We need a passive industrial back exoskeleton for warehouse pickers: an unpowered suit, worn over work clothes, that takes some of the strain off the back when they stoop for boxes. The buyers are logistics firms that own their suits, share them between shifts and pay for every repair. Plan on 300 suits a year. It's a middle-priced product, so it mustn't feel like a throwaway, but nobody will pay for show.

At its hardest setting it should pull with 294 N along the back in a full stoop, both sides together. The wearer must be able to turn that down by at least a third, standing up and with gloves on, and to drop the pull at once. One suit has to fit jacket sizes 48 to 56 and weigh no more than 2 kg. People walk, squat right down and drive trucks in it, so it can't fight them or dig in when they sit. Their safety boots have a heel step of at least 8 mm, if you need it. The buildings are damp, dusty and badly lit, with trucks about, so the wearer has to show up from behind. They also want somewhere for earplugs and a scanner pouch that hangs on a 25 mm strap.

Whatever wears out first must be changed in the customer's own store, without tools or a sewing machine, and what touches the wearer must come off for washing. We cut, sew and weld textiles in house, and have a press room, printers and small machining and moulding cells. Our suppliers cover fabrics, foams, rubber, springs, tube, sheet metal, castings, composites and standard hardware.

# The design

**What a stoop asks of the suit**

The pull runs down the back and over the buttocks. On a size 52 wearer who bends, I take that line to lie about 122 mm behind the hip axis and 111 mm behind the lumbar one. So 294 N gives 294 × 0.122 = 36 N·m at the hips.

I take a full stoop as 80° at the hips and 23° in the lower back. It lengthens the line by 1.40 × 122 + 0.40 × 111 = 215 mm. The whole range, 120° and 50°, adds 2.09 × 122 + 0.87 × 111 = 352 mm. The spring must give its force at 215 mm and still have stretch left at 352.

**A frame or a harness**

A frame with hip hinges would carry 18 N·m a side. A flat aluminium bar of 25 × 5 mm takes that, even bent flatwise, at 18,000 / 104 = 173 MPa, and 400 mm of it weighs 135 g, so mass doesn't rule it out. The seat and the sizes do. Bars lie along the thighs of a truck driver, and the hinges must be set to each wearer's hips.

I choose a soft harness: a padded vest, two rubber springs, and a module at each knee. It bends where the wearer bends and has no axis to line up.

**The spring is the part that wears out**

Elastic webbing sewn into the straps would be simple, but then the wearing part needs a sewing machine. I use 8 mm braided rubber cord instead, 1.2 m a side, closed into a ring and slipped over two hooks. Two strands share the load.

Half the ring is 570 mm free. With the adjuster right out, half the way round the two hooks is 460 mm when the wearer is upright, and the cord is slack. With it drawn right in, that half is 710 mm. A stoop then stretches the cord to (460 + 215) / 570, or 18%, and (710 + 215) / 570, or 62%. I expect 74 and 147 N a side there. The deepest bend reaches (710 + 352) / 570, or 86%. On the same slope that is 187 N a side, my load for everything downstream. The braid locks at about 100%.

The cord's ends lap in two swaged aluminium ferrules. At 86% the cord thins to 8 / √1.86 = 5.9 mm, so their bores are 5.2 mm.

**Hooks that hold a slack cord**

Each hook is a thimble in a frame. The cord turns on an 11.5 mm radius, and the webbing is sewn round an 8 × 5 mm bar. Lip and webbing leave 6.3 mm between them, so the 8 mm cord snaps in and stays when slack. With its ends taken as free, the bar sees 187 × 40 / 8 = 935 N·mm on 37 mm³, or 25 MPa. Damp PA6-GF30 breaks at about 110 MPa, but fatigue in the bar and the floor has still to be worked out.

There are four hooks a suit, 1,200 a year, which justifies a small two-plate mould. The lip's underside is formed through the window in front of the horn, so no slide is needed.

**Setting the pull from the shoulder**

An adjuster at the knee would make the wearer bend to reach it. Here a webbing strap runs from the upper hook up the back to a ladder lock on the shoulder. A short loop joins that to a second lock further forward, and a pull strap hangs down the chest. The first lock sets the suit's height; the second gives 250 mm of tension travel. With everything let out, 110 mm of pull strap still hangs there for a gloved hand.

The upper hook slides in a cloth channel, 48 × 14 mm inside, and at the hardest settings runs out of its top and under a webbing band across the back. The hook is 46 mm wide and stands 13 mm off the vest. Keepers before and behind the shoulder end the locks' way: their arch measures 54 mm round, and a lock needs 45 + 2 × 7 = 59.

**Holding the top end without a stay**

The strap turns through 173° over the shoulder. At a friction of 0.3, 187 N falls to 187 × e^(−0.906) = 76 N at the chest. A stiff stay down to a hip belt could take this, but it would lie against the truck seat.

I lead it into a girth strap instead. Drawn to 70 N, that gives 14 N by its slant. Its 77° bend presses a silicone-faced pad on the ribs with 2 × 70 × sin 38.5° = 87 N, good for 70 N at a friction of 0.8. Together that is 84 N against 76.

**Holding the bottom end**

A thigh cuff alone would have to grip by squeezing. At a friction of 0.4 it needs 187 / 0.4 = 468 N over 66 × 487 mm, which is 14.6 kPa or 110 mmHg, far too much for a shift. The silicone face of its lining, at a friction of 0.8, halves that to 55 mmHg, which is still too much. So webbing leads on over a shin cuff to a strap under the boot, just before the heel. A 2 mm wear strip lies between that strap and the floor.

**Covering a spring whose way grows by 352 mm**

Bare cord would catch on racking. A sleeve of stretch fabric would add its own pull. I push a 790 mm length of seamless polyester sleeving together to 415 mm. Its eight folds store about 370 mm against the 352 needed in size 52. The sleeve hangs from the vest, so drawing in the tension uses none of that. Its lower end is held by hook and loop and peels off to bare the cord.

**Cloth, foam and how they are cut**

Shell, pocket and cuff covers are PU-coated Oxford 600D, and the inner face is 300D. Load straps are polyester webbing 1.5 mm thick, 38 mm wide down to the shin and 25 mm at the boot; at 187 N the wide ones see 187 / 57 = 3.3 MPa. At 300 suits a year a laser cuts cloth and webbing with no tooling and seals the edges, so panels need no turned hem. Each outer face and its backing stand 10 mm beyond the foam, and the flange of the reflective piping is sewn between them.

The EVA and polyurethane foams are blanked on steel-rule dies. The fourteen shoulder pads use only three outlines per ply, so the dies are few. Buckles, locks, piping, sleeving, cord and ferrules are bought. There are no cables or hoses.

Cuff linings and rib pad faces that are sewn in can't be washed, and a liner that ends above the girth straps leaves the lower chest panels bare. So each cuff is backed with 1 mm moulded hook tape, and its lining has a looped back that presses on. If the thigh cuff carries the spring alone, that joint sees 187 N on 66 × 479 mm, or 5.9 kPa. The silicone face of each rib pad goes on in the same way, with 70 N on 43 cm², or 16 kPa. The liner runs down to the hem, with a notch round each rib pad.

**Building and mending it**

1. Sew the tie to the empty sleeves, then the stripes over it, then hangers and flaps.
2. Sew the cross band, keepers, pocket, sleeves and channels to the flat shell, then close shell, stiffener and inner face with the piping. The chest and pull straps follow.
3. Quilt the pads to the liner and press it in on hook and loop. Its lower ends stay loose until the girth straps are sewn on.
4. Finish every seam at the hooks, then slip the rings on, so that no needle comes near the rubber.
5. Draw each spring up through its sleeve, and clip on the knee modules.

To change a ring, unclip the knee buckle, peel the sleeve and push it up. Let out the shoulder straps, draw the upper hook down, and slip the ring off both horns.

**Check against the brief**

The model that follows lacks the changes asked for below, and can't be released without them.

- Mass, 2 kg at most: 1.8 kg as modelled. Missed with the other changes, which bring it to about 2.2 kg: the cord grows from 130 to about 250 g, and I reckon 110 g for the second girth straps with pads and buckles and 150 g for the higher cuffs. That is 220 g too much. Foam of half the weight would save 135 g, and girth straps of 25 mm webbing about 20 g; where the other 65 g come from, and what larger rib pads, longer sleeves, pads under the lower hooks and washable covers add, has to be worked out, and the changed suit is to be weighed.
- 294 N in a full stoop: 2 × 147 N expected; to be tested on the bought cord, with the upper hooks drawn up under the cross band.
- Turned down by a third, in gloves: half expected as modelled, and all of it with the longer ring, as 460 + 215 = 675 mm is less than 710. But a slack cord doesn't draw the strap out when he stands, so he has to push the lifted tension lock back over his shoulder; to be tested.
- Pull dropped at once: the knee buckles free all of it, while lifting the tension locks in a stoop leaves about half with the modelled ring and none with the longer one. Opening the buckles under full pull is to be tested, and the recoil of plug and hook has to be worked out.
- Sizes 48 to 56: size 56 needs 40 mm more a side and leaves 61 mm of the girth strap's 101 mm tail to grip. At size 48 the buckle must ride over the rib pad. The thigh cuff closes by only 20 mm before its edges meet, so its gap has to be worked out for size 48. Fit at both ends is to be tested.
- Walking and squatting: missed, by the last two weak spots. The cord has the length, but the sleeve has only 18 mm to spare. Size 56, 80 mm bigger round, puts the line about 80 / 2π = 13 mm further back and adds 2.96 × 13 = 38 mm, so the sleeve must be at least 20 mm longer; to be tested.
- Truck seat: the upper hooks lie on the back, over foam, and the lower hooks, ferrules and knee buckles lie under the thighs. All are hard, and the lower ones need a pad toward the thigh, which isn't drawn yet; to be tested.
- Boots: met. Strap and wear strip are 3.5 mm thick under an 8 mm step.
- Damp and dust: coated cloth outside; to be tested.
- Seen from behind: reflective piping and stripes; to be tested in poor light.
- Earplugs: not shown. The flapped pocket measures 50 × 70 mm, but is sewn on flat over foam; it needs a pleat to give the plugs room.
- Scanner: met. Three loops take a 25 mm strap; they stand 3 mm high, so one 1.5 mm thick has as much again to spare, and there they are 26 mm wide.
- Wearing part: the cord ring changes by hand; drawing the upper hook clear of the bunched sleeve is to be tested. The strap under the boot may wear out sooner, and its sewn stops hold it in its locks, so it needs an end that unthreads by hand.
- Washing: missed in part. The liner, which covers the chest panels too, the cuff linings and the faces of the rib pads all peel off; the hold of linings and faces is to be tested. Gussets, side straps and the webbing at knee and shin are sewn in and need covers that come off. The sleeves, which touch the wearer when he stoops or sits, are sewn to the vest and need an upper end that comes off.
- Price: not costed.

Four weak spots must go. The chest anchor has only 8 N in hand and depends on a snug girth strap. If it slips, the chest strap rides toward the throat, so a second girth strap with rib pads must double the hold to 168 N; its way between the armpit and the vest's hem has to be worked out. Each rib pad presses with 87 N on 43 cm², which is 20 kPa or 150 mmHg all shift, so the pads must be several times as large. A deeply bent knee slackens the way to the heel, and the thigh cuff then carries the spring alone. That is the 55 mmHg ruled out above, so the cuff must be twice as high, which brings it to 27 mmHg at 187 N. Its taper, its closing and its room under the knee buckle have to be worked out; the cuff's seat, and whether it can be borne for a shift, are to be tested. Drawn right in, the cord is already stretched 25% when the wearer stands upright, and he can't let it out at every box. Half the ring must be 710 mm free, slack when he stands, and its cord strong enough for 147 N at 215 / 710, or 30%. In the deepest bend it may then pull up to 147 × 352 / 215 = 241 N a side, which puts 97 N on the chest anchor and 35 mmHg under the higher cuff; cord, hooks and all that lies downstream have to be worked out for that.

design.py (build123d, millimetres) builds the pieces and their assembly, and ends with product, the parts list, where each made piece names the folder of its shop programs. Its other words: bodies: what moves as one, the first standing still; joins: how the copies of a body hold; joints: a tree, each at 0 in the pose drawn; stops: copies that meet at the end of a range; couples: gears, screws, belts and cables; springs: their two ends; order: each copy with the way it comes from, and how far; show: about six seconds of the product at work; stands: false if it is held, hung or bolted down; mounted: what a wall, door or bench holds; slings: cloth or cord fast to two bodies; bends: pressed aside as the other moves; yearly: how many are made in a year; spec: the ratings, loads, sizes and flows of such a product. Part 1 of 2:

FILE: design.py
"""A passive soft back exoskeleton, as worn. The wearer faces +y; his right is +x."""
import copy
import functools
import math
from bisect import bisect
from itertools import accumulate
from typing import NamedTuple

from build123d import *

# ---- The wearer's axes, all along x: place of the right one, and range
LUMBAR, LUMBAR_RANGE = (0, -15, 1040), (0, 50)
HIP, HIP_RANGE = (96, 0, 940), (0, 120)
KNEE, KNEE_RANGE = (118, -22, 516), (0, 130)
ANKLE, ANKLE_RANGE = (141, -32, 90), (-30, 30)

SUIT_GRAMS, ASSIST = 1840, 294

# ---- Stock. Stitches are left out
WIDE, NARROW, WEB = 38, 25, 1.5  # webbing: its two widths, its thickness
CLOTH, MESH, TAPE, SLEEVING = 1, 1.5, 0.5, 0.5  # coated cloth; spacer mesh; light tape; the sleeves' wall
HOOK_FACE = 1  # wide moulded hook tape, from which linings with a looped back peel off for washing
EVA, PAD = 4, 5  # stiffener; each of a pad's two plies, a firm base and a soft face
PIPING, PIPING_OUT = 6, 2.7  # its thickness, and how far its middle stands off the edge
# Vest and cuffs are seamed flat, so no edge is turned in and they keep their cut size: face and backing stand out beyond the foam by the allowance,
# the piping's flange lies between them, and two rows of stitches go through all three. The laser seals the cut edges
SEAM = 10  # that allowance
CORD = 8  # braided rubber
FOLD = 2.25  # tightest fold of webbing, at its middle
PLY = WEB + 0.02  # from one layer of webbing to the next

# ---- Vest. Its outer face from the middle of the lower edge up the back: runs, and (angle, radius) bends, + away from the body
VEST_AT = (0, -158, 1068)
BACK = (80, (16, 150), 45, (-22, 330), 38, (-38, 90))
WING_ROOT, WING_SPLAY = (102, 471), 18  # in the flat: where the strap's line enters the shoulder, and its lean outward
SHOULDER_REAR, SHOULDER_TOP, SHOULDER_FRONT = (-50, 60), 58, (-85, 100)
FRONT = 246  # length of the chest panels
# Corners of the right half with their radii: on the back (across, up, r), on a wing (out from the strap's line, along it, r)
BACK_EDGE = ((82, 0, 34), (90, 85, 300), (133, 300, 600), (148, 405, 200))
WING_EDGE = ((66, 62, 110), (36, 165, 200), (38, 290, 200), (72, 385, 90))
HEM = (72, -50, 16)  # the front's lower edge: outer and inner corner, their radius
NECK_EDGE = ((-94, 315, 70), (-58, 200, 200), (-40, 75, 100))
NECK = ((60, 502, 35),)
LINER_INSET, LINER_NOTCH, BINDING = 5, (377, 440, 20, 5), 10  # the notch leaves room for a rib pad: from and to along a wing, how near the strap's line, corner radius
VENT, VENT_RIM = ((11, 150, 10), (38, 320, 20)), 5  # through inner face and stiffener; the shell is whole over it
STRIP, PATCH, PATCHES_APART = ((46, 60), (90, 385)), 50, 179  # hook and loop: middle line of the long strips, length of the patches, from the upper to the lower one
BACK_PAD, BACK_PAD_WIDTH = ((44, 110), (84, 388)), 56
SEGMENT, SEGMENT_WIDTH, PAD_CORNER, QUILT = 56, 56, 14, 6  # shoulder pads and the seams between them
PADS_OUT = (8, 8, 6, -3, -10, -12, -14)  # each of them off the strap's line, from the back to the chest
LINER_SEAM, LINER_SEAM_AT = 4, (-24, -60)  # the taped seam between shoulder pads and yoke: its width, and where it starts on a wing
BAND_UP, BAND_SPAN, BAND_LEG = 313, 148, 70  # cross band
LOOP_OUT, LOOP_FROM, LOOP_TO, LOOP_WIDTH = 9, 12, 172, 15  # the two strips low on the back
CHANNEL, CHANNEL_ENDS, CHANNEL_BENDS, CHANNEL_FOOT = (48, 14), (12, 292), (4, 1.5), 6  # the covers over the springs: room inside, run up the back, radii at roof and foot, sewn edge
FOOT, PLAY = 7, 1  # tacked ends; the room over what slides
KEEPER_WIDTH, KEEPER_RISE, KEEPER_LEG, KEEPERS_ALONG = 20, 6, 80, (-72.5, 314.5)  # 54 round the arch, and a lock needs 59: they pass a strap but no lock; where the rear and the front one sit along a wing
LABEL_AT, LABEL_WIDTH, LABEL = (124, 315), 24, (10, (-50, 6), 6)
POCKET, POCKET_AT, POCKET_CORNER, FLAP = (50, 70), (-50, 123), 10, 28  # on the left front
POUCH_ROWS, POUCH_OUT, POUCH_SPAN = 3, -51, 27  # on the right front; at a strap's height of 1.5 the loops are 26 wide

# ---- Straps and buckles
STRAP_OUT, PUCKER = 48, 12  # each spring's line off the middle of the back; the fan of the small fold by which its strap turns toward the shoulder
SHOULDER_HUB, SHOULDER_WAY = (37, -113), 126  # the arc on which the two locks ride: its centre from the start of the shoulder's top, and its radius
LOCKS_AT, LOCKS_APART, LOCK_LEADS = -2, 62, (62, 66)  # on that arc, from its crown; the radii on which height and pull strap come up to their locks
HEIGHT_TAIL, TAIL_LIFT, TAIL_DROOP = 96, 10, ((38, 40), 32)  # the slope takes a tail over its keeper; beyond that it hangs down
MARKS, MARK_PITCH, MARK, MARKS_FROM = 3, 34, (34, 4), 52  # size marks, on the tail and on the run under it; there from the fold
TENSION_TRAVEL, TENSION_SET = 250, 120  # the front buckle's way, and how much of it is drawn in
PULL_SPARE, PULL_ROOT = 110, 184  # the pull strap: what stands out of its lock when all is let out, a gloved hand's width; how far down the chest it is sewn
PULL_DROOP = (88, (20, 60))  # its tail passes over the front keeper and then hangs down the chest
LAP, TACK = 1.5 * WIDE, 30  # box-stitched laps that bear the spring's pull; bar-tacked ones
EYE_SLOPE, EYE_PULL = 30, 2  # sewn eyes: slope, and how far the bar lies off their middle
BAR, SLOT = 4, 4  # of all buckles; their slots are 1 wider than the webbing
LOCK_REACH, LOCK_THICK, LOCK_CHEEK, LOCK_TAB, LOCK_PIN = 12, 7, 3, 7, 5
RISE = 5.3  # from the middle of a strap up to the middle of its buckle
BUCKLE_W, BUCKLE_H, BUCKLE_L, SOCKET, BUCKLE_WALL, BUCKLE_MOUTH = 43.5, 8.5, 63, 41, 1.5, 7.5  # side-release buckle for 38 mm webbing
GUSSET_AT, GUSSET_ROOT, GUSSET, GUSSET_RISE, GUSSET_HEM = (75, 64), 66, (15, (-50, 12), 40), 24, 15
FLANK, FLANK_RADIUS, SIDE_BUCKLE_Y = 176, 50, -18
SIDE_TAIL, FRONT_RADIUS, FRONT_LAP = (30, (45, 50), 32), 40, 76  # each tail is long enough to let out to size 56 and still be gripped; the lap reaches behind the pull strap
RIB_PAD, RIB_LAP, RIB_GRIP = 56, 30, 2  # the pad inside each girth strap: its width, its sewn run past the bend, and the non-slip face that peels off its two plies
CHEST_DOWN, CHEST_LEG = 200, 40  # chest strap

# ---- Springs
# Each spring is a ring of cord that is slipped over two hooks, one on the height strap and one on the knee tab, so it is changed without a tool
HORN, HORN_TAIL, HOOK_WALL, HOOK_CHEEK, HOOK_ROOT, HOOK_DRAFT = 11.5, 20, 2.5, 3, 1, 1  # the radius on which the cord turns, and the length of the thimble behind it
HOOK_LIP, HOOK_BAR, HOOK_REACH, HOOK_EYE = (20, 6, 2), (8, 5), 28.5, 4  # lip: width, overhang, thickness; the strap's bar, its place off the horn, and the radius of the eye round it
HOOK_UP, HOOK_RISE = 190, 7  # the upper hook: its horn up the back, and over the vest
SPRING_HUB = (0, 400, 1360)
SLEEVE_TOP, HANGER, TAB = 7, (40, 20), 28  # below the vest's edge; the hanger's laps on vest and sleeve; bar to bar in the knee tab
SLEEVE_PATCH = 22  # hook and loop between knee tab and sleeve
LINK_SLANT, LINK_UP, LINK_EYE = 10, 42, 4  # the rear link leans in toward its spring; its bar above the thigh cuff's middle; radius of its eye
TIE_DOWN, TIE_LENGTH, TIE_WIDTH = 238, 140, 20
STRIPE = 10
SLEEVE, GIRTH, MOUTH_HIGH = 415, 180, 10  # length as worn; round its outside; the outer wall over the cord at the upper mouth
# The sleeve is pushed together, and at each of these places it slips into itself: 8 folds store 370 of its length
FOLDS, FOLD_DEEP, FOLD_BENDS, FOLD_SWELL = (57, 100, 134, 168, 213, 277, 311, 345), 21, (0.55, 0.9), 12
MOUTH_BACK = (CORD + SLEEVING) / 2 + WEB
# (down, middle, height of the outer wall, of the wall on the body, slant, the stripe off the middle); the width is what the girth leaves
GATHERS = (
    (0, 47, MOUTH_HIGH, MOUTH_BACK, 0, 0), (20, 47, MOUTH_HIGH, MOUTH_BACK, 0, -2), (42, 47, 21, 13, 6, -2), (60, 47, 19, 15, 12, 4), (80, 48, 27, 18, 4, 1), (102, 49, 24, 17, -9, 5),
    (122, 48, 30, 17, -6, 2), (138, 47, 27, 16, -3, 3), (166, 47, 31, 17, 12, -6), (192, 48, 30, 18, 3, -6), (212, 51, 23, 17, -7, -2), (226, 54, 22, 16, 0, -3), (250, 59, 22, 16, 4, -8),
    (276, 68, 19, 17, 15, -11), (294, 75, 25, 18, 10, -13), (312, 80, 22, 16, 19, -9), (330, 84, 25, 15, 12, -8), (346, 88, 19, 13, 3, -2), (360, 90, 22, MOUTH_BACK + 2 * WEB, 6, -9),
    (386, 93, 19, MOUTH_BACK + 2 * WEB, 10, -10), (400, 94, 21, 10, 10, -5), (SLEEVE, 95, 14, 9, 6, -7))
# Creases in the outer wall: (down, off the middle, slant, half length, depth)
CREASES = ((74, 16, 35, 18, 5), (116, -14, -30, 16, 5), (150, 14, 30, 20, 6), (186, -12, 25, 18, 5), (196, 20, -30, 12, 4), (292, 16, 35, 16, 4), (328, -16, -15, 16, 4), (374, 12, 30, 22, 6), (398, 14, 20, 20, 5))
CREASE_WIDTH = 5
CORD_BEND, CORD_SWEEP, CORD_KINK, SPLICE = 30, 100, 186, (236, 296)  # radius at the hooks' tails and along the back; down the sleeve: where it turns outward, the lap of its ends
# Two closed sleeves are swaged on the lap while it is stretched. Their bores are under the 5.9 to which the cord thins at its longest
FERRULE, FERRULE_BORE, FERRULE_WALL, FERRULES_DOWN = 12, 5.2, 2, (252, 280)
WHIPPING, WHIPPING_TURNS = 15, 2  # the tape that covers each of them

# ---- Knee modules: middle, tilt, splay, radius over the cover, height; in degrees from the back outward: where the cuff opens, where the wrap band starts and ends
THIGH_CUFF = dict(at=(112, -7, 576), tilt=4, splay=0, radius=85, height=66, opens=200, wrap=(190, 62))
SHIN_CUFF = dict(at=(122, -32, 456), tilt=11, splay=3, radius=74, height=58, opens=240, wrap=(230, 106))
CUFF_FOAM, CUFF_GAP = 4, 16  # thickness; degrees open
WRAP, WRAP_WIDTH, WRAP_PILE = 2, 50, 0.4  # hook and loop band; its pile, which stands between two turns and which a seam presses flat
INNER_LINK, EASY = -60, 20  # the second link, in degrees from the back; radius of a slight bend in webbing
HEEL_LOCK_DOWN, HEEL_TAIL, HEEL_STUB = 118, (92, (-34, 70), 26), 40
ARCH, STIRRUP, STIRRUP_BEND = 6, 59, 10  # under the sole: height, half width, radius
STIRRUP_FLARE, FLARE_BEND = (34, 110), 30  # between which heights the strap flares to the shin
GUARD, GUARD_UP = 2, 28  # the wear strip outside the heel strap: its thickness, and how far it follows the flare

TRUNK = ((1040, 0, -10, 176, 118, 2.4), (1105, 0, -10, 170, 121, 2.3), (1170, 0, -12, 168, 124, 2.1), (1240, 0, -22, 171, 130, 2.2), (1310, 0, -36, 182, 130, 2.4),
         (1375, 0, -46, 200, 120, 2.5), (1425, 0, -46, 204, 106, 2.5), (1462, 0, -38, 184, 88, 2.4), (1492, 0, -24, 138, 74, 2.2), (1520, 0, -10, 68, 62, 2))
ARM = ((750, 258, 74, 9, 20, 2), (785, 264, 76, 20, 41, 2.4), (845, 266, 76, 23, 47, 2.4), (895, 264, 72, 30, 36, 2), (945, 262, 64, 42, 46, 2), (1040, 258, 40, 50, 54, 2), (1140, 252, 8, 52, 58, 2),
       (1235, 246, -22, 52, 62, 2), (1320, 230, -38, 58, 66, 2), (1380, 212, -44, 56, 62, 2), (1418, 194, -44, 46, 50, 2), (1444, 172, -42, 22, 26, 2))
SHOULDER, SHOULDER_RANGE, ARMPIT = (200, -44, 1390), (0, 90), 1290
THROAT = ((1480, 0, -12, 62, 62, 2), (1545, 0, -4, 57, 59, 2), (1620, 0, 2, 58, 60, 2))
HEAD = ((1540, 0, 70, 16, 18, 2), (1557, 0, 50, 44, 52, 2), (1592, 0, 22, 63, 84, 2.1), (1637, 0, 6, 73, 100, 2.2), (1680, 0, 0, 78, 102, 2.2), (1722, 0, -3, 72, 93, 2.2), (1754, 0, -4, 52, 69, 2.1), (1772, 0, -4, 20, 28, 2))
HEAD_AT, HEAD_TURN = (10, 20, 0), -40
PELVIS = ((895, 0, -1, 203, 113, 3.2), (935, 0, -3, 206, 120, 3.1), (975, 0, -6, 204, 121, 2.9), (1010, 0, -9, 194, 121, 2.7), (1039, 0, -10, 177, 118, 2.4))
THIGH = ((517, 118, -19, 71, 72, 2), (575, 112, -7, 79, 79, 2), (640, 110, 2, 85, 87, 2), (715, 106, 7, 93, 93, 2.1), (790, 101, 5, 93, 93, 2.3), (865, 96, 2, 88, 91, 2.5), (940, 96, 0, 87, 89, 2.6))
SHIN = ((92, 141, -34, 64, 68, 2.1), (170, 137, -39, 65, 70, 2.1), (250, 133, -43, 66, 72, 2), (330, 129, -45, 70, 74, 2), (400, 125, -40, 69, 72, 2), (460, 122, -31, 68, 69, 2), (515, 118, -20, 69, 70, 2))
SHOE = ((0, 0, 68, 53, 152, 2.7), (14, 0, 68, 56, 157, 2.7), (32, 0, 68, 55, 156, 2.6), (52, 0, 60, 52, 145, 2.4), (68, 0, 34, 48, 114, 2.2), (84, 0, 4, 45, 76, 2.1))
TOE_OUT, ANKLE_BALL, KNEE_BALL, HIP_BARREL, WAIST_BARREL, JOINT_GAP = 19, 48, 56, (91, 89, 45), 108, 0.5


# ---------------------------------------------------------------- how a flat cut lies on the wearer
class Bend(NamedTuple):
    """One rolled bend in the flat: a point of the line where it starts, the way across it, angle (+ folds up) and radius."""
    start: Vector
    across: Vector
    angle: float
    radius: float

    @property
    def width(self):
        return math.radians(abs(self.angle)) * self.radius

    def depth(self, point):
        return (Vector(point) - self.start).dot(self.across)

    def line(self, depth):
        return Plane(self.start + self.across * depth, z_dir=self.across)

    def move(self, depth):
        """What the bend does to all that lies so deep into it."""
        axis = Plane(self.start + Vector(0, 0, math.copysign(self.radius, self.angle)), self.across, (0, 0, 1)).location
        return axis * Rot(0, -self.angle * depth / self.width, 0) * Pos(-depth, 0, 0) * axis.inverse()


class Lay:
    """The middle surface of a cut as it is worn: flat runs and rolled bends, drawn by a pen that sets out along +y."""

    def __init__(self, at=Location()):
        self.at, self.steps, self.bends, self.first, self.pen, self.way = at, [], [], 0, Vector(), Vector(0, 1)

    def go(self, *steps):
        """A number runs straight on; (angle, radius) bends; (angle, radius, skew) bends about a slanted line."""
        self.steps = [*self.steps, *steps]
        for step in steps:
            if isinstance(step, tuple):
                skew = step[2] if len(step) > 2 else 0
                self.bends.append(Bend(self.pen, self.way.rotate(Axis.Z, skew), *step[:2]))
                step = self.bends[-1].width / math.cos(math.radians(skew))
            self.pen = self.pen + self.way * step
        return self

    def jump(self, point, heading):
        self.pen, self.way = Vector(point), Vector(0, 1).rotate(Axis.Z, heading)
        return self

    def until(self, point, normal=None, short=0):
        """Straight on, until abreast of the point, or until the plane through it is met."""
        here = Plane(self.frame())
        normal = Vector(normal or here.y_dir)
        return self.go((Vector(point) - here.origin).dot(normal) / here.y_dir.dot(normal) - short)

    def onto(self, frame, radius):
        """Straight on, then one bend that lands on the xy plane of that frame."""
        here, there = Plane(self.frame()), Plane(frame)
        lean = Vector(there.z_dir.dot(here.x_dir), there.z_dir.dot(here.y_dir))
        angle = -math.copysign(here.z_dir.get_angle(there.z_dir), lean.Y)
        skew = math.atan(-lean.X / lean.Y)
        self.until(there.origin, there.z_dir, radius * math.tan(math.radians(abs(angle)) / 2) / math.cos(skew))
        return self.go((angle, radius, math.degrees(skew)))

    def led_by(self, *steps):
        """These steps come before the start, counted outward from it."""
        lead = Lay().go(*steps[::-1])
        bends = [b._replace(start=b.start - lead.pen) for b in lead.bends]
        for bend in bends[::-1]:
            self.at = self.at * bend.move(bend.width).inverse()
        self.bends, self.first = bends + self.bends, -lead.pen.Y
        return self

    def fold(self, point):
        """Where the bends take a point of the flat, in the piece's own coordinates."""
        moved = Location()
        for bend in self.bends:
            if (depth := bend.depth(point)) <= 0:
                break
            moved = moved * bend.move(min(depth, bend.width))
        return moved * Pos(Vector(point))

    def frame(self, point=None, way=None):
        """On the wearer, at the pen or at a point of the flat: y along the way, z out of the cloth."""
        way = way or self.way
        return self.at * self.fold(self.pen if point is None else point) * Rot(0, 0, math.degrees(math.atan2(-way.X, way.Y)))

    def carry(self, point, height):
        """The same spot in the flat of a layer that lies so much further out."""
        return sum((b.across * (-math.radians(b.angle) * height * min(max(b.depth(point) / b.width, 0), 1)) for b in self.bends), Vector(point))

    def layer(self, height):
        other = copy.copy(self)
        other.at, other.pen = self.at * Pos(0, 0, height), self.carry(self.pen, height)
        other.bends = [b._replace(start=self.carry(b.start, height), radius=b.radius - math.copysign(1, b.angle) * height) for b in self.bends]
        return other

    def mirrored(self):
        other = copy.copy(self)
        flip = lambda v: Vector(-v.X, v.Y)
        other.at, other.bends = left(self.at), [b._replace(start=flip(b.start), across=flip(b.across)) for b in self.bends]
        return other


def left(place):
    """The same place on the wearer's left, for a piece that is mirrored or is symmetric about its own yz plane."""
    p = Plane(place)
    return Plane((-p.origin.X, p.origin.Y, p.origin.Z), (p.x_dir.X, -p.x_dir.Y, -p.x_dir.Z), (-p.z_dir.X, p.z_dir.Y, p.z_dir.Z)).location


def pair(*places):
    return [*places, *map(left, places)]


def divide(faces, plane):
    """The faces behind a line of the flat, and those beyond it."""
    parts = [[], []]
    for face in faces:
        box = plane.to_local_coords(face).bounding_box()
        if box.max.Z < 1e-4 or box.min.Z > -1e-4:
            parts[box.max.Z >= 1e-4].append(face)
        else:
            for k, keep in enumerate((Keep.BOTTOM, Keep.TOP)):
                parts[k] += Compound(cut if isinstance(cut := face.split(plane, keep), list) else [cut]).faces()
    return parts


def rolled(face, bend, middle, height):
    """A face of the flat, wrapped round the axis of its bend, at that height over the middle surface."""
    flat = Plane(bend.start + bend.across * middle, bend.across, (0, 0, 1))
    up = math.copysign(1, bend.angle)
    local, r = flat.to_local_coords(face), bend.radius - up * height

    def shadow(edge):
        span = edge @ 1 - edge @ 0
        count = 1 if edge.geom_type == GeomType.LINE and min(abs(span.X), abs(span.Y)) < 1e-5 else 16
        points = [(r * math.sin(p.X / bend.radius), p.Y, height - up) for p in (edge @ (k / count) for k in range(count + 1))]
        return Edge.make_line(*points) if count == 1 else Edge.make_spline(points)

    seen = Face(Wire([shadow(e) for e in local.outer_wire().edges()]), [Wire([shadow(e) for e in w.edges()]) for w in local.inner_wires()])
    box = local.bounding_box()
    arc = Edge.make_three_point_arc((-r, box.min.Y - 1, height + up * r), (0, box.min.Y - 1, height), (r, box.min.Y - 1, height + up * r))
    drum = Face.extrude(arc, (0, box.size.Y + 2, 0))
    return bend.move(middle) * flat.location * (drum & Solid.extrude(seen, (0, 0, up * r))).face()


def draped(pattern, lay, thickness):
    """The solid of a flat pattern, rolled over the bends of its lay."""
    rest, moved, faces, under = list(pattern.faces()), Location(), [], -thickness / 2
    for bend in lay.bends:
        flat, rest = divide(rest, bend.line(0))
        faces += [moved * Pos(0, 0, under) * f for f in flat]
        parts = math.ceil(abs(bend.angle) / 100)
        for k in range(parts):
            zone, rest = divide(rest, bend.line(bend.width * (k + 1) / parts))
            faces += [moved * rolled(f, bend, bend.width * (k + 0.5) / parts, under) for f in zone]
        moved = moved * bend.move(bend.width)
    skin = Shell(faces + [moved * Pos(0, 0, under) * f for f in rest])
    corner = Plane(lay.fold(pattern.vertices()[0].center()))
    point = corner.origin + corner.z_dir * under
    facing = skin.faces().sort_by(lambda f: f.distance_to(point))[0].normal_at(point).dot(corner.z_dir)
    return Solid.thicken(skin, math.copysign(thickness, facing))


def cut_from(part, pattern, lay, thickness, twin=False):
    """The piece keeps its flat pattern and its bends for the cutting room, and its place on the wearer."""
    part.pattern, part.lay, part.thickness, part.twin, part.at = pattern, lay, thickness, twin, lay.at
    return part


def panel(pattern, lay, thickness, twin=False):
    """A piece of any outline. twin: the pattern is the right half of a symmetric piece."""
    with BuildPart() as piece:
        add(draped(pattern, lay, thickness))
        if twin:
            mirror(about=Plane.YZ)
    return cut_from(piece.part, pattern, lay, thickness, twin)


def strap(lay, width, thickness=WEB):
    """A straight length of webbing, tape or foam, as long as its lay."""
    with BuildSketch() as pattern:
        with Locations((0, (lay.first + lay.pen.Y) / 2)):
            Rectangle(width, lay.pen.Y - lay.first)
    if any(abs(b.across.X) > 1e-6 for b in lay.bends):
        return panel(pattern.sketch, lay, thickness)
    stations = [lay.first, *(b.start.Y + b.width * k / 2 for b in lay.bends for k in range(3)), lay.pen.Y]
    faces = [[Plane.YZ.to_local_coords((lay.fold((0, s)) * Pos(0, 0, side * thickness / 2)).position) for s in stations] for side in (-1, 1)]
    with BuildPart() as piece:
        with BuildSketch(Plane.YZ):
            with BuildLine():
                for points in faces:
                    for k in range(0, len(points), 3):
                        Line(points[k:k + 2])
                    for k in range(1, len(points) - 1, 3):
                        ThreePointArc(points[k:k + 3])
                for end in (0, -1):
                    Line(faces[0][end], faces[1][end])
            make_face()
        extrude(amount=width / 2, both=True)
    return cut_from(piece.part, pattern.sketch, lay, thickness)


def other_hand(right):
    with BuildPart() as piece:
        add(right.mirror(Plane.YZ))
    return cut_from(piece.part, right.pattern.mirror(Plane.YZ), right.lay.mirrored(), right.thickness)


def outline(corners):
    """A closed pattern through corners (x, y) or (x, y, radius)."""
    with BuildSketch() as pattern:
        Polygon(*[c[:2] for c in corners], align=None)
        for x, y, radius in (c for c in corners if len(c) > 2):
            fillet(pattern.vertices().sort_by_distance((x, y, 0))[0], radius)
    return pattern.sketch.face() if pattern.sketch.face().normal_at().Z > 0 else -pattern.sketch.face()


def both_sides(corners):
    return [*corners, *[(-x, *rest) for x, *rest in corners[::-1]]]


def inset(pattern, amount):
    return Face(pattern.outer_wire().offset_2d(-amount)) if amount else pattern


def right_half(pattern):
    return pattern.face().split(Plane.YZ, Keep.TOP).face()


def between(a, b, width, corner=0):
    """A strip of the flat from a to b."""
    with BuildSketch() as pattern:
        with Locations(Pos((a + b) / 2) * Rot(0, 0, math.degrees(math.atan2((b - a).Y, (b - a).X)))):
            Rectangle((b - a).length, width)
        if corner:
            fillet(pattern.vertices(), corner)
    return pattern.sketch


def eye(radius=RISE, plies=1):
    """A sewn eye: round the bar and back down onto so many plies. The lap follows."""
    slope = math.radians(EYE_SLOPE)
    return (180 + EYE_SLOPE, radius), (2 * radius - plies * PLY - (radius + FOLD) * (1 - math.cos(slope))) / math.sin(slope), (-EYE_SLOPE, FOLD)


def eye_length(radius=RISE, plies=1):
    """From the middle of such an eye to where its lap begins."""
    slope = math.radians(EYE_SLOPE)
    return (radius + FOLD) * math.sin(slope) + eye(radius, plies)[1] * math.cos(slope)


def threaded():
    """From under a friction bar: up behind it, over it, down, and back out between the end bar and the strap itself."""
    over, under = BAR + 0.6, 3
    return over - under, (90, under), RISE - under, (180, over), RISE - FOLD - PLY, (-90, FOLD)


def sewn_stop():
    """A threaded strap's end, doubled, folded back as one and tacked: four plies, 6 thick, which can't pass a buckle's slot of 4."""
    turn, outer = 180 + EYE_SLOPE, FOLD + PLY
    slope = eye(outer, 3)[1]
    fourth_ply = (-turn, outer), slope, (EYE_SLOPE, FOLD), FOOT
    third_ply = (EYE_SLOPE, FOLD), eye(FOLD)[1], (-turn, FOLD), eye_length(FOLD) + FOOT
    second_ply = (-EYE_SLOPE, outer), slope, (turn, FOLD), eye_length(outer, 3) + FOOT
    return *fourth_ply, *third_ply, *second_ply


def pucker(turn):
    """Straight webbing turns right in its own plane by a small fold on the inside of the turn: the steps, and how far before the corner they start."""
    fan, half = math.radians(PUCKER), math.radians(turn / 2)
    slope = math.acos(math.tan(fan - half) / math.tan(fan))
    ridge, side = 2 * math.atan(math.cos(fan) * math.tan(slope)), WIDE / 2 * math.tan(fan) + PLY / math.cos(fan)
    steps = (math.degrees(slope), FOLD, -PUCKER), side, (-math.degrees(ridge), FOLD), side, (math.degrees(slope), FOLD, PUCKER)
    return steps, Lay().go(*steps).frame().position.length / 2 / math.cos(half)


def bridge(frame, span, rise, leg=EYE_SLOPE):
    """Webbing that is tacked down at both ends and arches over what slides under it."""
    slope = math.radians(leg)
    down = span / 2, (-leg, FOLD), (rise - 2 * FOLD * (1 - math.cos(slope))) / math.sin(slope), (leg, FOLD), FOOT
    return Lay(frame * Pos(0, 0, WEB / 2 + rise)).go(*down).led_by(*down)


def walled(outer, inner):
    """A thin wall between two surfaces, each of them runs of sections: rings for a tube, open ones for a tape."""
    faces = [Face.make_surface_from_curves(outer[k][k], inner[k][k]) for k in (0, -1)]
    for runs in zip(outer, inner):
        sheets = [Shell.make_loft([Wire([e]) for e in run]).face() for run in runs]
        faces += sheets
        for end in () if runs[0][0].is_closed else (0, 1):
            faces.append(Face.make_surface_from_curves(*[min(sheet.edges(), key=lambda e: e.distance_to(run[len(run) // 2] @ end)) for sheet, run in zip(sheets, runs)]))
    with BuildPart() as piece:
        add(Solid(Shell(faces)).fix())
    return piece.part


# ---------------------------------------------------------------- vest
ABOUT, OVER, ACROSS = Rot(0, 0, 180), Rot(0, 180, 0), Rot(0, 0, -90)
VEST = Lay(Plane(VEST_AT, (1, 0, 0), (0, -1, 0)).location).go(*BACK).jump(WING_ROOT, -WING_SPLAY).go(SHOULDER_REAR, SHOULDER_TOP, SHOULDER_FRONT)
TOP_FROM = VEST.bends[-2].width  # stations along a wing
TOP_TO = TOP_FROM + SHOULDER_TOP
CHEST = TOP_TO + VEST.bends[-1].width
# The middle of each layer, from the outer face
ON, SHELL, STIFFENER, INNER = WEB / 2, -CLOTH / 2, -CLOTH - EVA / 2, -CLOTH - EVA - CLOTH / 2
INSIDE = INNER - CLOTH / 2
LOOPS, HOOKS, LINER = INSIDE - WEB / 2, INSIDE - 1.5 * WEB, INSIDE - 2 * WEB - MESH / 2
BASES, PADS = LINER - MESH / 2 - PAD / 2, LINER - MESH / 2 - 1.5 * PAD


def wing(out, along):
    return Vector(WING_ROOT) + Vector(out, along).rotate(Axis.Z, -WING_SPLAY)


def on_wing(out, along, height=0):
    return VEST.frame(wing(out, along)) * Pos(0, 0, height)


def on_back(point, height=0):
    return VEST.frame(point, Vector(0, 1)) * Pos(0, 0, height)


def carried(corners, height):
    return [(*tuple(VEST.carry(c[:2], height))[:2], *c[2:]) for c in corners]


def vest_pattern(height, notch=None):
    """The whole vest in the flat of one layer; notch: where the liner leaves room for the rib pads."""
    outer, inner, radius = HEM
    front = (*WING_EDGE, (outer, CHEST + FRONT, radius), (inner, CHEST + FRONT, radius))
    if notch:
        top, foot, near, corner = notch
        front = (*WING_EDGE[:-1], (WING_EDGE[-2][0] + 6, top, radius), (near, top, corner), (near, foot, corner), (outer, foot, radius), *front[-2:])
    wings = [(*tuple(wing(out, along))[:2], r) for out, along, r in (*front, *NECK_EDGE)]
    return outline(both_sides(carried((*BACK_EDGE, *wings, *NECK), height)))


def vent_pattern(height):
    return outline(both_sides(carried(VENT, height)))


def vest_panel(pattern, height, thickness):
    return panel(right_half(pattern), VEST.layer(height), thickness, twin=True)


def make_vest_shell():
    return vest_panel(vest_pattern(SHELL), SHELL, CLOTH)


def make_stiffener():
    return vest_panel(inset(vest_pattern(STIFFENER), SEAM) - vent_pattern(STIFFENER), STIFFENER, EVA)


def make_inner_face():
    return vest_panel(vest_pattern(INNER) - vent_pattern(INNER), INNER, CLOTH)


def make_vent_mesh():
    height = INSIDE - CLOTH / 2
    return vest_panel(inset(vent_pattern(height), -VENT_RIM), height, CLOTH)


def make_vent_binding():
    height = INSIDE - 1.5 * CLOTH
    return vest_panel(inset(vent_pattern(height), -VENT_RIM) - vent_pattern(height), height, CLOTH)


def piping_section(foam, out=0):
    """The bead about the origin, and toward -x its flange, which fills the seam as far as the foam; out: how far the bead lies off the foam's middle."""
    with BuildSketch(mode=Mode.PRIVATE) as section:
        Circle(PIPING / 2)
        with Locations((-PIPING_OUT - SEAM / 2, -out)):
            Rectangle(SEAM, foam)
    return section.sketch.face()


def make_vest_piping():
    """One run in the edge seam, right round the vest."""
    edge = Wire([e for e in right_half(inset(vest_pattern(STIFFENER), -PIPING_OUT)).edges() if e.center().X > 0.1])
    lay, count, section = VEST.layer(STIFFENER), 240, piping_section(EVA)
    way = 1 if (edge @ 0).Y < (edge @ 1).Y else -1
    stations = [k / count for k in range(count + 1)][::way]

    def ring(t):
        bead, inward = Plane(lay.frame(edge @ t)), (edge % t * way).rotate(Axis.Z, 90)
        out = bead.origin - lay.frame(edge @ t + inward * (SEAM + PIPING_OUT)).position
        return Plane(bead.origin - Vector(VEST_AT), out, out.cross(bead.z_dir)) * section

    rings = [ring(t) for t in stations]
    with BuildPart() as piece:
        for k in range(0, count, 10):
            loft(rings[k:k + 11])
        mirror(about=Plane.YZ)
    return piece.part


def make_liner():  # washable, on hook and loop
    return vest_panel(inset(vest_pattern(LINER, LINER_NOTCH), LINER_INSET), LINER, MESH)


def make_liner_binding():
    height = LINER - MESH / 2 - CLOTH / 2
    edge = inset(vest_pattern(height, LINER_NOTCH), LINER_INSET - 2)
    return vest_panel(edge - inset(edge, BINDING), height, CLOTH)


def make_liner_seam():
    height, (angle, radius) = LINER - MESH / 2 - TAPE / 2, SHOULDER_REAR
    return strap(Lay(on_wing(*LINER_SEAM_AT, height)).go(-LINER_SEAM_AT[1], (angle, radius + height), FOOT), LINER_SEAM, TAPE)


def back_strip(ends, width, height, thickness, corner=0):
    return panel(between(*[VEST.carry(p, height) for p in ends], width, corner), VEST.layer(height), thickness)


def make_loop_strip_right():
    return back_strip(STRIP, WIDE, LOOPS, WEB)


def make_loop_strip_left():
    return other_hand(make_loop_strip_right())


def make_hook_strip_right():
    return back_strip(STRIP, WIDE, HOOKS, WEB)


def make_hook_strip_left():
    return other_hand(make_hook_strip_right())


def make_loop_patch():
    return strap(Lay(on_wing(0, CHEST + QUILT, LOOPS)).go(PATCH), WIDE)


def make_hook_patch():
    return strap(Lay(on_wing(0, CHEST + QUILT, HOOKS)).go(PATCH), WIDE)


def make_back_pad_base_right():
    return back_strip(BACK_PAD, BACK_PAD_WIDTH, BASES, PAD, PAD_CORNER)


def make_back_pad_base_left():
    return other_hand(make_back_pad_base_right())


def make_back_pad_right():
    return back_strip(BACK_PAD, BACK_PAD_WIDTH, PADS, PAD, PAD_CORNER)


def make_back_pad_left():
    return other_hand(make_back_pad_right())


def shoulder_pad(height, bend=None, length=SEGMENT - QUILT):
    """One ply of a quilted segment, flat or following a bend of the wing."""
    lay = Lay().go(bend) if bend else Lay()
    return panel(between(Vector(), Vector(0, length), SEGMENT_WIDTH, PAD_CORNER), lay.layer(height), PAD)


def curved_pad(height, bend, share, seam):
    return shoulder_pad(height, bend, share * math.radians(-bend[0]) * (bend[1] + height) - seam)


def make_flat_pad_base():
    return shoulder_pad(BASES)


def make_flat_pad():
    return shoulder_pad(PADS)


def make_rear_pad_base():
    return curved_pad(BASES, SHOULDER_REAR, 1, 1)


def make_rear_pad():
    return curved_pad(PADS, SHOULDER_REAR, 1, 1)


def make_front_pad_base():
    return curved_pad(BASES, SHOULDER_FRONT, 0.5, QUILT)


def make_front_pad():
    return curved_pad(PADS, SHOULDER_FRONT, 0.5, QUILT)


PADS_ALONG = (-SEGMENT, 0, TOP_FROM + QUILT, TOP_TO + QUILT / 2, (TOP_TO + CHEST + QUILT) / 2, CHEST + QUILT / 2, CHEST + SEGMENT - 1)
PAD_ROW = [on_wing(out, along) for out, along in zip(PADS_OUT, PADS_ALONG)]
REAR_PADS, FRONT_PADS, FLAT_PADS = pair(PAD_ROW[1]), pair(*PAD_ROW[3:5]), pair(PAD_ROW[0], PAD_ROW[2], *PAD_ROW[5:])


def make_cross_band():
    return strap(bridge(on_back((0, BAND_UP)) * ACROSS, BAND_SPAN, CHANNEL[1] + PLAY, BAND_LEG), WIDE)


def make_back_strip():
    return back_strip(((0, LOOP_FROM), (0, LOOP_TO)), LOOP_WIDTH, ON, WEB)


def channel_line(lift, foot):
    """The cover's section from one sewn edge to the other, so far out from its inside; foot: the width of those edges."""
    half, high, (roof, root) = CHANNEL[0] / 2, CHANNEL[1], CHANNEL_BENDS
    corners = [(half + CLOTH + foot, lift), (half + lift, lift), (half + lift, high + lift)]
    with BuildLine(mode=Mode.PRIVATE) as section:
        FilletPolyline(both_sides(corners), radius=[root - lift, roof + lift, roof + lift, root - lift])
    return section.line.edges()


def up_the_back(section):
    """A section, drawn along the vest from its lower edge to the middle of the cross band."""
    edge, run = Plane.XZ * section, VEST.bends[:2]
    stations = [0, *[b.start.Y + b.width * k for b in run for k in (0, 1)], BAND_UP]
    with BuildPart(mode=Mode.PRIVATE) as piece:
        for k, (start, end) in enumerate(zip(stations, stations[1:])):
            here, bend = VEST.fold((0, start)), run[min(k // 2, 1)]
            if k % 2:
                axis = Axis((here * Pos(0, 0, math.copysign(bend.radius, bend.angle))).position, (bend.angle, 0, 0))
                revolve(here * edge, axis, abs(bend.angle))
            else:
                extrude(here * edge, end - start, Plane(here).y_dir)
    return piece.part


def make_spring_channel():
    """Sewn down along both edges, it covers the cord from the cross band to the vest's edge."""
    inside, outside = (Wire(channel_line(lift, CHANNEL_FOOT)) for lift in (0, CLOTH))
    ends = [Edge.make_line(*[line.vertices().sort_by(Axis.X)[k] for line in (inside, outside)]) for k in (0, -1)]
    with BuildPart() as piece:
        add(up_the_back(Face(Wire([*inside.edges(), *outside.edges(), *ends]))))
        for end, keep in zip(CHANNEL_ENDS, (Keep.BOTTOM, Keep.TOP)):
            split(bisect_by=Plane.XZ.offset(-VEST.fold((0, end)).position.Y), keep=keep)
    return piece.part


def make_strap_keeper():
    return strap(bridge(Location(), WIDE - 1, KEEPER_RISE, KEEPER_LEG), KEEPER_WIDTH)


def make_pouch_row():
    return strap(bridge(Location(), POUCH_SPAN - FOOT, 2 * PLY), NARROW)


def make_chest_pocket():  # a patch, open under its flap
    w, h = POCKET[0] / 2, POCKET[1] / 2
    return panel(outline(both_sides([(w, -h), (w, h, POCKET_CORNER)])), Lay(left(on_wing(POCKET_AT[0], CHEST + POCKET_AT[1], CLOTH / 2))), CLOTH)


def make_pocket_flap():
    w, top = POCKET[0] / 2, CHEST + POCKET_AT[1] - POCKET[1] / 2
    lay = Lay(left(on_wing(POCKET_AT[0], top - 2 * FOOT, CLOTH / 2))).go(FOOT, (EYE_SLOPE / 2, FOLD))
    lay.onto(left(on_wing(POCKET_AT[0], top, 1.5 * CLOTH)), FOLD)
    return panel(outline(both_sides([(w, 0), (w, 2 * FOOT + FLAP, POCKET_CORNER)])), lay, CLOTH)


def make_label():
    return strap(Lay(on_back(LABEL_AT, INSIDE - TAPE / 2) * ACROSS).go(*LABEL), LABEL_WIDTH, TAPE)


# ---------------------------------------------------------------- bought buckles
def ladder_lock(width):
    """The anchor bar lies on the x axis; toward +y follow the friction bar, the end bar and the tab that frees the strap."""
    end = LOCK_REACH + BAR + SLOT
    with BuildPart() as lock:
        with BuildSketch(Plane.YZ.offset((width + 1) / 2)):
            Polygon((-LOCK_PIN, -LOCK_THICK / 2), (end + LOCK_TAB, -LOCK_THICK / 2), (end + LOCK_TAB + BAR / 2, LOCK_THICK / 2), (-LOCK_PIN, LOCK_THICK / 2), align=None)
            fillet(vertices(), 2)
        extrude(amount=LOCK_CHEEK)
        mirror(about=Plane.YZ)
        with BuildSketch(Plane.YZ):
            Circle(LOCK_PIN / 2)
            with Locations((LOCK_REACH, 0)):
                RectangleRounded(BAR, BAR + 2, 1)
            Polygon((end - BAR / 2, -2.9), (end + BAR / 2, -2.9), (end + LOCK_TAB + BAR / 2, 1.5), (end + LOCK_TAB + 1, 3), (end - BAR / 2, 1.5), align=None)
        extrude(amount=(width + 1) / 2 + 1, both=True)
    return lock.part


def make_ladder_lock_38():
    return ladder_lock(WIDE)


def make_ladder_lock_25():
    return ladder_lock(NARROW)


def make_buckle_socket():
    deep = SOCKET - 1.6 * BAR - SLOT  # the pocket for the prongs
    with BuildPart() as socket:
        with BuildSketch():
            with Locations((-SOCKET / 2, 0)):
                RectangleRounded(SOCKET, BUCKLE_W, 0.1 * BUCKLE_W)
            for side in (-1, 1):  # bays where fingers reach the prongs
                with Locations((-BUCKLE_MOUTH - 0.45 * (deep - BUCKLE_MOUTH), side * BUCKLE_W * 0.62)):
                    Ellipse(0.42 * (deep - BUCKLE_MOUTH), 0.27 * BUCKLE_W, mode=Mode.SUBTRACT)
        extrude(amount=BUCKLE_H)
        with BuildSketch(Plane.XZ):  # thinner toward the strap
            Polygon((0, 0), (0, BUCKLE_H), (-deep * 0.7, BUCKLE_H), (-SOCKET, 0.72 * BUCKLE_H), (-SOCKET, 0.28 * BUCKLE_H), (-deep * 0.7, 0), align=None)
        extrude(amount=BUCKLE_W, both=True, mode=Mode.INTERSECT)
        fillet(socket.faces().sort_by(Axis.Z)[-1].edges() + socket.faces().sort_by(Axis.Z)[0].edges(), 0.06 * BUCKLE_H)
        with Locations((-deep / 2, 0, BUCKLE_H / 2)):
            Box(deep, 0.84 * BUCKLE_W, BUCKLE_H - 2 * BUCKLE_WALL, mode=Mode.SUBTRACT)
        with Locations((-BUCKLE_MOUTH - 0.43 * (deep - BUCKLE_MOUTH), 0, BUCKLE_H / 2)):  # the windows at the sides
            Box(0.86 * (deep - BUCKLE_MOUTH), BUCKLE_W + 1, BUCKLE_H - 2 * BUCKLE_WALL, mode=Mode.SUBTRACT)
        with Locations((-SOCKET + BAR + SLOT / 2, 0)):
            Box(SLOT, WIDE + 1, 3 * BUCKLE_H, mode=Mode.SUBTRACT)
    return socket.part


def make_buckle_plug():
    tip, base = SOCKET - 1.6 * BAR - SLOT - 1, BUCKLE_L - SOCKET
    arm, thick, catch = 0.42 * BUCKLE_W - 0.2, 0.09 * BUCKLE_W, -BUCKLE_MOUTH - 0.2
    with BuildPart() as plug:
        with BuildSketch(Plane.XY.offset(BUCKLE_WALL + 0.2)):
            for side in (-1, 1):  # prongs, each with a shoulder behind the socket's mouth
                with BuildLine():
                    Polyline((1, side * (arm - thick)), (1, side * arm), (catch, side * arm), (catch, side * BUCKLE_W / 2))
                    Spline((catch, side * BUCKLE_W / 2), (-0.5 * (BUCKLE_MOUTH + tip), side * 0.47 * BUCKLE_W), (-tip, side * 0.24 * BUCKLE_W))
                    Polyline((-tip, side * 0.24 * BUCKLE_W), (-tip, side * 0.17 * BUCKLE_W), (-0.5 * (BUCKLE_MOUTH + tip), side * (arm - thick)), (1, side * (arm - thick)))
                make_face()
            with Locations((1 - tip * 0.42, 0)):
                Rectangle(tip * 0.84, 0.12 * BUCKLE_W)  # the guide between them
        extrude(amount=BUCKLE_H - 2 * BUCKLE_WALL - 0.4)
        with BuildSketch(Plane.XZ):  # the half that stays outside
            Polygon((0.1, 0), (0.1, BUCKLE_H), (0.2 * base, BUCKLE_H), (base, 0.7 * BUCKLE_H), (base, 0.3 * BUCKLE_H), (0.2 * base, 0), align=None)
        extrude(amount=BUCKLE_W / 2, both=True)
        fillet(plug.edges().group_by(Axis.X)[-1].filter_by(Axis.Z), 0.1 * BUCKLE_W)
        with Locations(*[(base - BAR - SLOT / 2 - k * (BAR + SLOT), 0) for k in (0, 1)]):
            Box(SLOT, WIDE + 1, 3 * BUCKLE_H, mode=Mode.SUBTRACT)
    return plug.part


BUCKLE_BARS = BUCKLE_L - BAR  # from the socket's bar to the plug's end bar
BUCKLE_GRIP = BUCKLE_BARS - BAR - SLOT  # and to its friction bar
FROM_BAR = Rot(0, 0, 90) * Pos(SOCKET - BAR / 2, 0, -BUCKLE_H / 2)  # a closed buckle that runs along +y from its socket's bar


# ---------------------------------------------------------------- adjusters on the shoulders
def lock_over(frame):
    """The ladder lock whose friction bar lies over this place on a strap."""
    return frame * Pos(0, LOCK_REACH, RISE) * ABOUT


def anchored(lock):
    """Where the strap that is sewn to a lock's anchor bar leaves its eye."""
    return lock * Pos(0, -EYE_PULL, -RISE) * ABOUT


def through_lock(lay, lock, radius, tail):
    """Up onto the shoulder, round the lock's friction bar, and back over itself as a tail."""
    lay.onto(lock * Pos(0, 0, -RISE), radius)
    top, angle = lay.frame().position, lay.bends[-1].angle
    return lay.until((lock * Pos(0, LOCK_REACH)).position).go(*threaded()).until(top).go((-angle - TAIL_LIFT, radius + PLY), tail)


def on_shoulder(run):
    """On the locks' arc, so far forward of its crown."""
    return HUB * Rot(-math.degrees(run / SHOULDER_WAY), 0, 0) * Pos(0, 0, SHOULDER_WAY)


HUB = on_wing(0, TOP_FROM) * Pos(0, *SHOULDER_HUB)
HEIGHT_LOCK, TENSION_LOCK = (eye_at * Pos(0, 2 * EYE_PULL, RISE) for eye_at in (on_shoulder(LOCKS_AT) * ABOUT, on_shoulder(LOCKS_AT + LOCKS_APART)))
KEEPERS = pair(*[on_wing(0, along) * ACROSS for along in KEEPERS_ALONG])
POUCHES = [on_wing(POUCH_OUT, KEEPERS_ALONG[1] + NARROW * (2 * k - 1)) * ACROSS for k in range(POUCH_ROWS)]


def make_tension_strap():
    """A closed loop round the anchor bars of both locks, box-stitched over the whole of its upper run."""
    def round_bar(radius):
        return EYE_PULL, (180, radius), EYE_PULL, (math.degrees((LOCKS_APART - WEB) / SHOULDER_WAY), SHOULDER_WAY + 2 * radius), WEB
    lay = Lay(on_shoulder(LOCKS_AT)).go((-math.degrees(LOCKS_APART / SHOULDER_WAY), SHOULDER_WAY), *round_bar(RISE))
    return strap(lay.led_by(*round_bar(RISE + PLY / 2)), WIDE)


def make_pull_strap():
    """Sewn on from its keeper down to the girth strap, and box-stitched to that through the panel; it runs up through the tension lock and down again to a thick grip."""
    # All of the anchor is in tension. Sliding round 173 degrees of shell (friction 0.3), the spring's 147 N falls to 60 here, and its 187 N to 76; the shoulder bears the rest.
    # The girth strap, drawn to 70 N, holds 84: 14 by its slant to this strap, and 70 by its rib grip (friction 0.8), which its bend of 77 degrees presses on the ribs with 87
    lay = Lay(on_wing(0, CHEST + PULL_ROOT, ON) * ABOUT)
    through_lock(lay, TENSION_LOCK, LOCK_LEADS[1], PULL_DROOP[0])
    leaves_lock = lay.bends[-2].start.Y + lay.bends[-2].width
    lay.go(PULL_DROOP[1])
    return strap(lay.go(leaves_lock + TENSION_SET + PULL_SPARE - lay.pen.Y, *sewn_stop()), WIDE)


# ---------------------------------------------------------------- side and chest straps
GUSSET_LAY = Lay(on_back(GUSSET_AT, INSIDE - CLOTH / 2) * ACROSS).go(*GUSSET)
GUSSET_TIP = Vector(-GUSSET_LAY.pen.Y * math.tan(math.radians(GUSSET_RISE)), GUSSET_LAY.pen.Y)
SIDE_LAY = Lay(GUSSET_LAY.frame(GUSSET_TIP) * Rot(0, 0, GUSSET_RISE) * Pos(0, -TACK, (CLOTH + WEB) / 2))
SIDE_LAY.onto(Plane.YZ.offset(FLANK).location, FLANK_RADIUS).until((0, SIDE_BUCKLE_Y, 0), (0, 1, 0))
SIDE_BUCKLE = SIDE_LAY.frame() * Pos(0, EYE_PULL, RISE)


def make_gusset_right():
    half = Vector(WIDE / 2 + 2, 0).rotate(Axis.Z, GUSSET_RISE)
    corners = [(GUSSET_ROOT / 2, 0), (GUSSET_ROOT / 2, GUSSET[0]), tuple(GUSSET_TIP + half)[:2], tuple(GUSSET_TIP - half)[:2], (-GUSSET_ROOT / 2, GUSSET[0]), (-GUSSET_ROOT / 2, 0)]
    return panel(outline(corners), GUSSET_LAY, CLOTH)


def make_gusset_left():
    return other_hand(make_gusset_right())


def make_gusset_hem():
    """It doubles the gusset's tip, where the side strap is stitched on."""
    return strap(Lay(GUSSET_LAY.frame(GUSSET_TIP) * Rot(0, 0, GUSSET_RISE) * Pos(0, -GUSSET_HEM, -CLOTH)).go(GUSSET_HEM), WIDE, CLOTH)


def make_side_strap_right():
    return strap(copy.deepcopy(SIDE_LAY).go(*eye(), TACK / 2), WIDE)


def make_side_strap_left():
    return other_hand(make_side_strap_right())


def girth_lay(lap, under=0):
    """From the side buckle's plug round the ribs, and along the chest panel's inner face; under: how far it starts inside the strap."""
    return Lay(SIDE_BUCKLE * Pos(0, BUCKLE_GRIP, -RISE - under)).onto(on_wing(0, CHEST + 1, INSIDE - ON), FRONT_RADIUS).go(lap)


def make_girth_strap_right():
    """From behind the pull strap's root back to the side buckle's plug, where it is drawn to size."""
    return strap(girth_lay(FRONT_LAP).led_by(*threaded(), *SIDE_TAIL, *sewn_stop()), WIDE)


def make_girth_strap_left():
    return other_hand(make_girth_strap_right())


def rib_ply(depth, thickness):
    """A tongue, box-stitched to the girth strap only behind the chest panel. Round the bend the strap is free and presses it on the ribs; drawn in for a smaller size, the plug rides over it."""
    lay = girth_lay(RIB_LAP, PLAY).layer(-ON - depth - thickness / 2)
    return panel(between(Vector(0, BAR + SLOT), lay.pen, RIB_PAD, PAD_CORNER), lay, thickness)


def make_rib_pad_base_right():
    return rib_ply(0, PAD)


def make_rib_pad_base_left():
    return other_hand(make_rib_pad_base_right())


def make_rib_pad_right():
    return rib_ply(PAD, PAD)


def make_rib_pad_left():
    return other_hand(make_rib_pad_right())


def make_rib_hook_face_right():
    return rib_ply(2 * PAD, HOOK_FACE)


def make_rib_hook_face_left():
    return other_hand(make_rib_hook_face_right())


def make_rib_grip_right():  # washable, on hook and loop
    return rib_ply(2 * PAD + HOOK_FACE, RIB_GRIP)


def make_rib_grip_left():
    return other_hand(make_rib_grip_right())

def chest_frame():
    """On the right chest panel, heading for the middle, under the bar of the chest buckle."""
    here = Plane(on_wing(0, CHEST + CHEST_DOWN, ON))
    crease = here.z_dir.cross(Vector(1, 0, 0)).normalized()
    lay = Lay(Plane(here.origin, crease, here.z_dir).location)
    return lay.until((BUCKLE_GRIP / 2 - RISE * here.z_dir.X, 0, 0), (1, 0, 0)).frame()


CHEST_BAR = Plane(chest_frame() * Pos(0, 0, RISE))
CHEST_BUCKLE = Plane(CHEST_BAR.origin, CHEST_BAR.x_dir, CHEST_BAR.x_dir.cross(Vector(-1, 0, 0))).location


def make_chest_tab():
    return strap(Lay(chest_frame() * Pos(0, -CHEST_LEG)).go(CHEST_LEG - EYE_PULL, *eye(), TACK / 2), WIDE)


def make_chest_strap():
    return strap(Lay(left(chest_frame() * Pos(0, -CHEST_LEG))).go(CHEST_LEG, *threaded(), TACK, *sewn_stop()), WIDE)


# ---------------------------------------------------------------- knee modules
def upright(cuff):
    return Pos(cuff["at"]) * Rot(0, -cuff["splay"], 0)


def seat(cuff):
    return upright(cuff) * Rot(-cuff["tilt"], 0, 0)


def round_cuff(cuff, azimuth, radius):
    """On the cuff, so many degrees from the back toward the outer side, heading back and round by the inner side."""
    return seat(cuff) * Rot(0, 0, azimuth) * Plane((0, -radius, 0), (0, 0, 1), (0, -1, 0)).location


def cuff_layer(cuff, depth, thickness, margin=0):
    """margin: how far it stays inside the cuff's edges."""
    radius = cuff["radius"] - depth - thickness / 2
    gap = CUFF_GAP + 2 * math.degrees(margin / radius)
    lay = Lay(round_cuff(cuff, cuff["opens"] - gap / 2, radius)).go((gap - 360, radius), 1).led_by(1)
    return strap(lay, cuff["height"] - 2 * margin, thickness)


def cuff_piping(cuff):
    bead = cuff["radius"] - PIPING / 2  # level with the cover, so that the links lie flat across it
    with BuildPart() as piece:
        with BuildSketch(Plane.XZ.rotated((0, 0, 90 + CUFF_GAP / 2))):
            add(Pos(bead, 0) * Rot(0, 0, 90) * piping_section(CUFF_FOAM, PIPING / 2 - CLOTH - CUFF_FOAM / 2))
        revolve(axis=Axis.Z, revolution_arc=360 - CUFF_GAP)
    return piece.part


def piping_places(cuff):
    return pair(*[seat(cuff) * Rot(0, 0, cuff["opens"] - 180) * edge * Pos(0, 0, cuff["height"] / 2 + PIPING_OUT) for edge in (Location(), OVER)])


def wrap_strap(cuff, plies=0):
    """Hook and loop: sewn on round the cuff and over so many plies of the rear link, free across its opening, then up onto its own start."""
    (start, end), radius, knee = cuff["wrap"], cuff["radius"] + WRAP / 2, 10
    second = radius + WRAP + WRAP_PILE
    ramp = math.sqrt((second - knee) ** 2 - (radius - knee) ** 2)
    climb = math.degrees(math.atan(ramp / (radius - knee)))
    lay, turned = Lay(round_cuff(cuff, start, radius)), 0
    if plies:
        slant, high = math.radians(LINK_SLANT), radius + plies * PLY - knee
        half = WIDE / 2 / math.cos(slant) + WRAP_WIDTH / 2 * math.tan(slant)
        span = math.sqrt(half ** 2 + high ** 2 - (radius - knee) ** 2)
        corner = math.degrees(math.atan(half / high) + math.atan(span / (radius - knee)))
        lay, turned = lay.go((corner - start, radius), span, (-corner, knee), 2 * half, (-corner, knee), span), start + corner
    lay.go((turned + climb + 3 - 360, radius), ramp, (-climb, knee), WRAP, (end - start, second), 1)
    return strap(lay.led_by(1), WRAP_WIDTH, WRAP)


def make_thigh_cuff_cover():
    return cuff_layer(THIGH_CUFF, 0, CLOTH)


def make_thigh_cuff_foam():
    return cuff_layer(THIGH_CUFF, CLOTH, CUFF_FOAM, SEAM)


def make_thigh_cuff_hook_face():
    return cuff_layer(THIGH_CUFF, CLOTH + CUFF_FOAM, HOOK_FACE)


def make_thigh_cuff_lining():  # washable, on hook and loop
    return cuff_layer(THIGH_CUFF, CLOTH + CUFF_FOAM + HOOK_FACE, MESH)


def make_thigh_cuff_piping():
    return cuff_piping(THIGH_CUFF)


def make_thigh_wrap_band():
    return wrap_strap(THIGH_CUFF, 2)


def make_shin_cuff_cover():
    return cuff_layer(SHIN_CUFF, 0, CLOTH)


def make_shin_cuff_foam():
    return cuff_layer(SHIN_CUFF, CLOTH, CUFF_FOAM, SEAM)


def make_shin_cuff_hook_face():
    return cuff_layer(SHIN_CUFF, CLOTH + CUFF_FOAM, HOOK_FACE)


def make_shin_cuff_lining():  # washable, on hook and loop
    return cuff_layer(SHIN_CUFF, CLOTH + CUFF_FOAM + HOOK_FACE, MESH)


def make_shin_cuff_piping():
    return cuff_piping(SHIN_CUFF)


def make_shin_wrap_band():
    return wrap_strap(SHIN_CUFF)


def on_cuff(cuff, azimuth, up, under=WRAP - WRAP_PILE):
    """For webbing that lies upright on the wrap strap, heading up, in line with the thigh cuff's middle; under: what lies between it and the cover."""
    out, axis = Vector(0, -1).rotate(Axis.Z, azimuth), Plane(seat(cuff)).z_dir
    normal, across = (out - Vector(0, 0, out.dot(axis) / axis.Z)).normalized(), out.rotate(Axis.Z, 90)
    point = Vector(cuff["at"]) + normal * (cuff["radius"] + under + ON) + axis * up
    return Plane(point - across * (point - Vector(THIGH_CUFF["at"])).dot(across), across, normal).location


def knee_planes(azimuth, under=WRAP - WRAP_PILE):
    """Where a link lies on the shin cuff, spans the knee, and lies on the thigh cuff."""
    low, high = on_cuff(SHIN_CUFF, azimuth, SHIN_CUFF["height"] / 2 + PIPING), on_cuff(THIGH_CUFF, azimuth, -THIGH_CUFF["height"] / 2 - PIPING, under)
    return low, Plane(low.position, Plane(low).x_dir, Plane(low).x_dir.cross(high.position - low.position)).location, high


LINK_TOP = on_cuff(THIGH_CUFF, 0, 0, under=0) * Rot(0, 0, LINK_SLANT) * Pos(0, LINK_UP)


def make_rear_link():
    """Its eye stands above the thigh cuff. Below it both plies lie flat on the cover for a whole lap, and are box-stitched through wrap band, cover, foam and hook face."""
    # A bent knee slackens the way to the heel, and then this seam bears all of the spring: 280 of stitch line, 85 stitches, 2.2 N each at 187 N
    low, span, _ = knee_planes(0, under=0)
    lay = Lay(LINK_TOP * ABOUT).onto(span, EASY).onto(low, EASY).until(on_cuff(SHIN_CUFF, 0, -WRAP_WIDTH / 2).position, Plane(low).y_dir)
    return strap(lay.led_by(*eye(LINK_EYE), LAP), WIDE)


def make_inner_link():
    _, span, high = knee_planes(INNER_LINK)
    lay = Lay(on_cuff(SHIN_CUFF, INNER_LINK, -WRAP_WIDTH / 2)).onto(span, EASY).onto(high, EASY)
    return strap(lay.until(on_cuff(THIGH_CUFF, INNER_LINK, WRAP_WIDTH / 2).position), WIDE)


def down_shin(side, down):
    """On the outer (1) or inner (-1) side of the shin, below the cuff's middle, heading up."""
    return upright(SHIN_CUFF) * Plane((side * (SHIN_CUFF["radius"] + WRAP - WRAP_PILE + ON), 0, -down), (0, side, 0), (side, 0, 0)).location


HEEL_LOCKS = [lock_over(down_shin(side, HEEL_LOCK_DOWN + LOCK_REACH)) for side in (1, -1)]
HANGERS = pair(*map(anchored, HEEL_LOCKS))


def make_heel_hanger():
    return strap(Lay().go(HEEL_LOCK_DOWN - EYE_PULL + WRAP_WIDTH / 2 - PIPING).led_by(*eye(), LAP), NARROW)


def under_sole(side, out=0):
    """From the middle of the arch out to one side, and up the shoe."""
    return Lay(Plane((ANKLE[0], ANKLE[1], ARCH - out), (0, side, 0), (0, 0, -1)).location).go(STIRRUP - STIRRUP_BEND, (-90, STIRRUP_BEND + out))
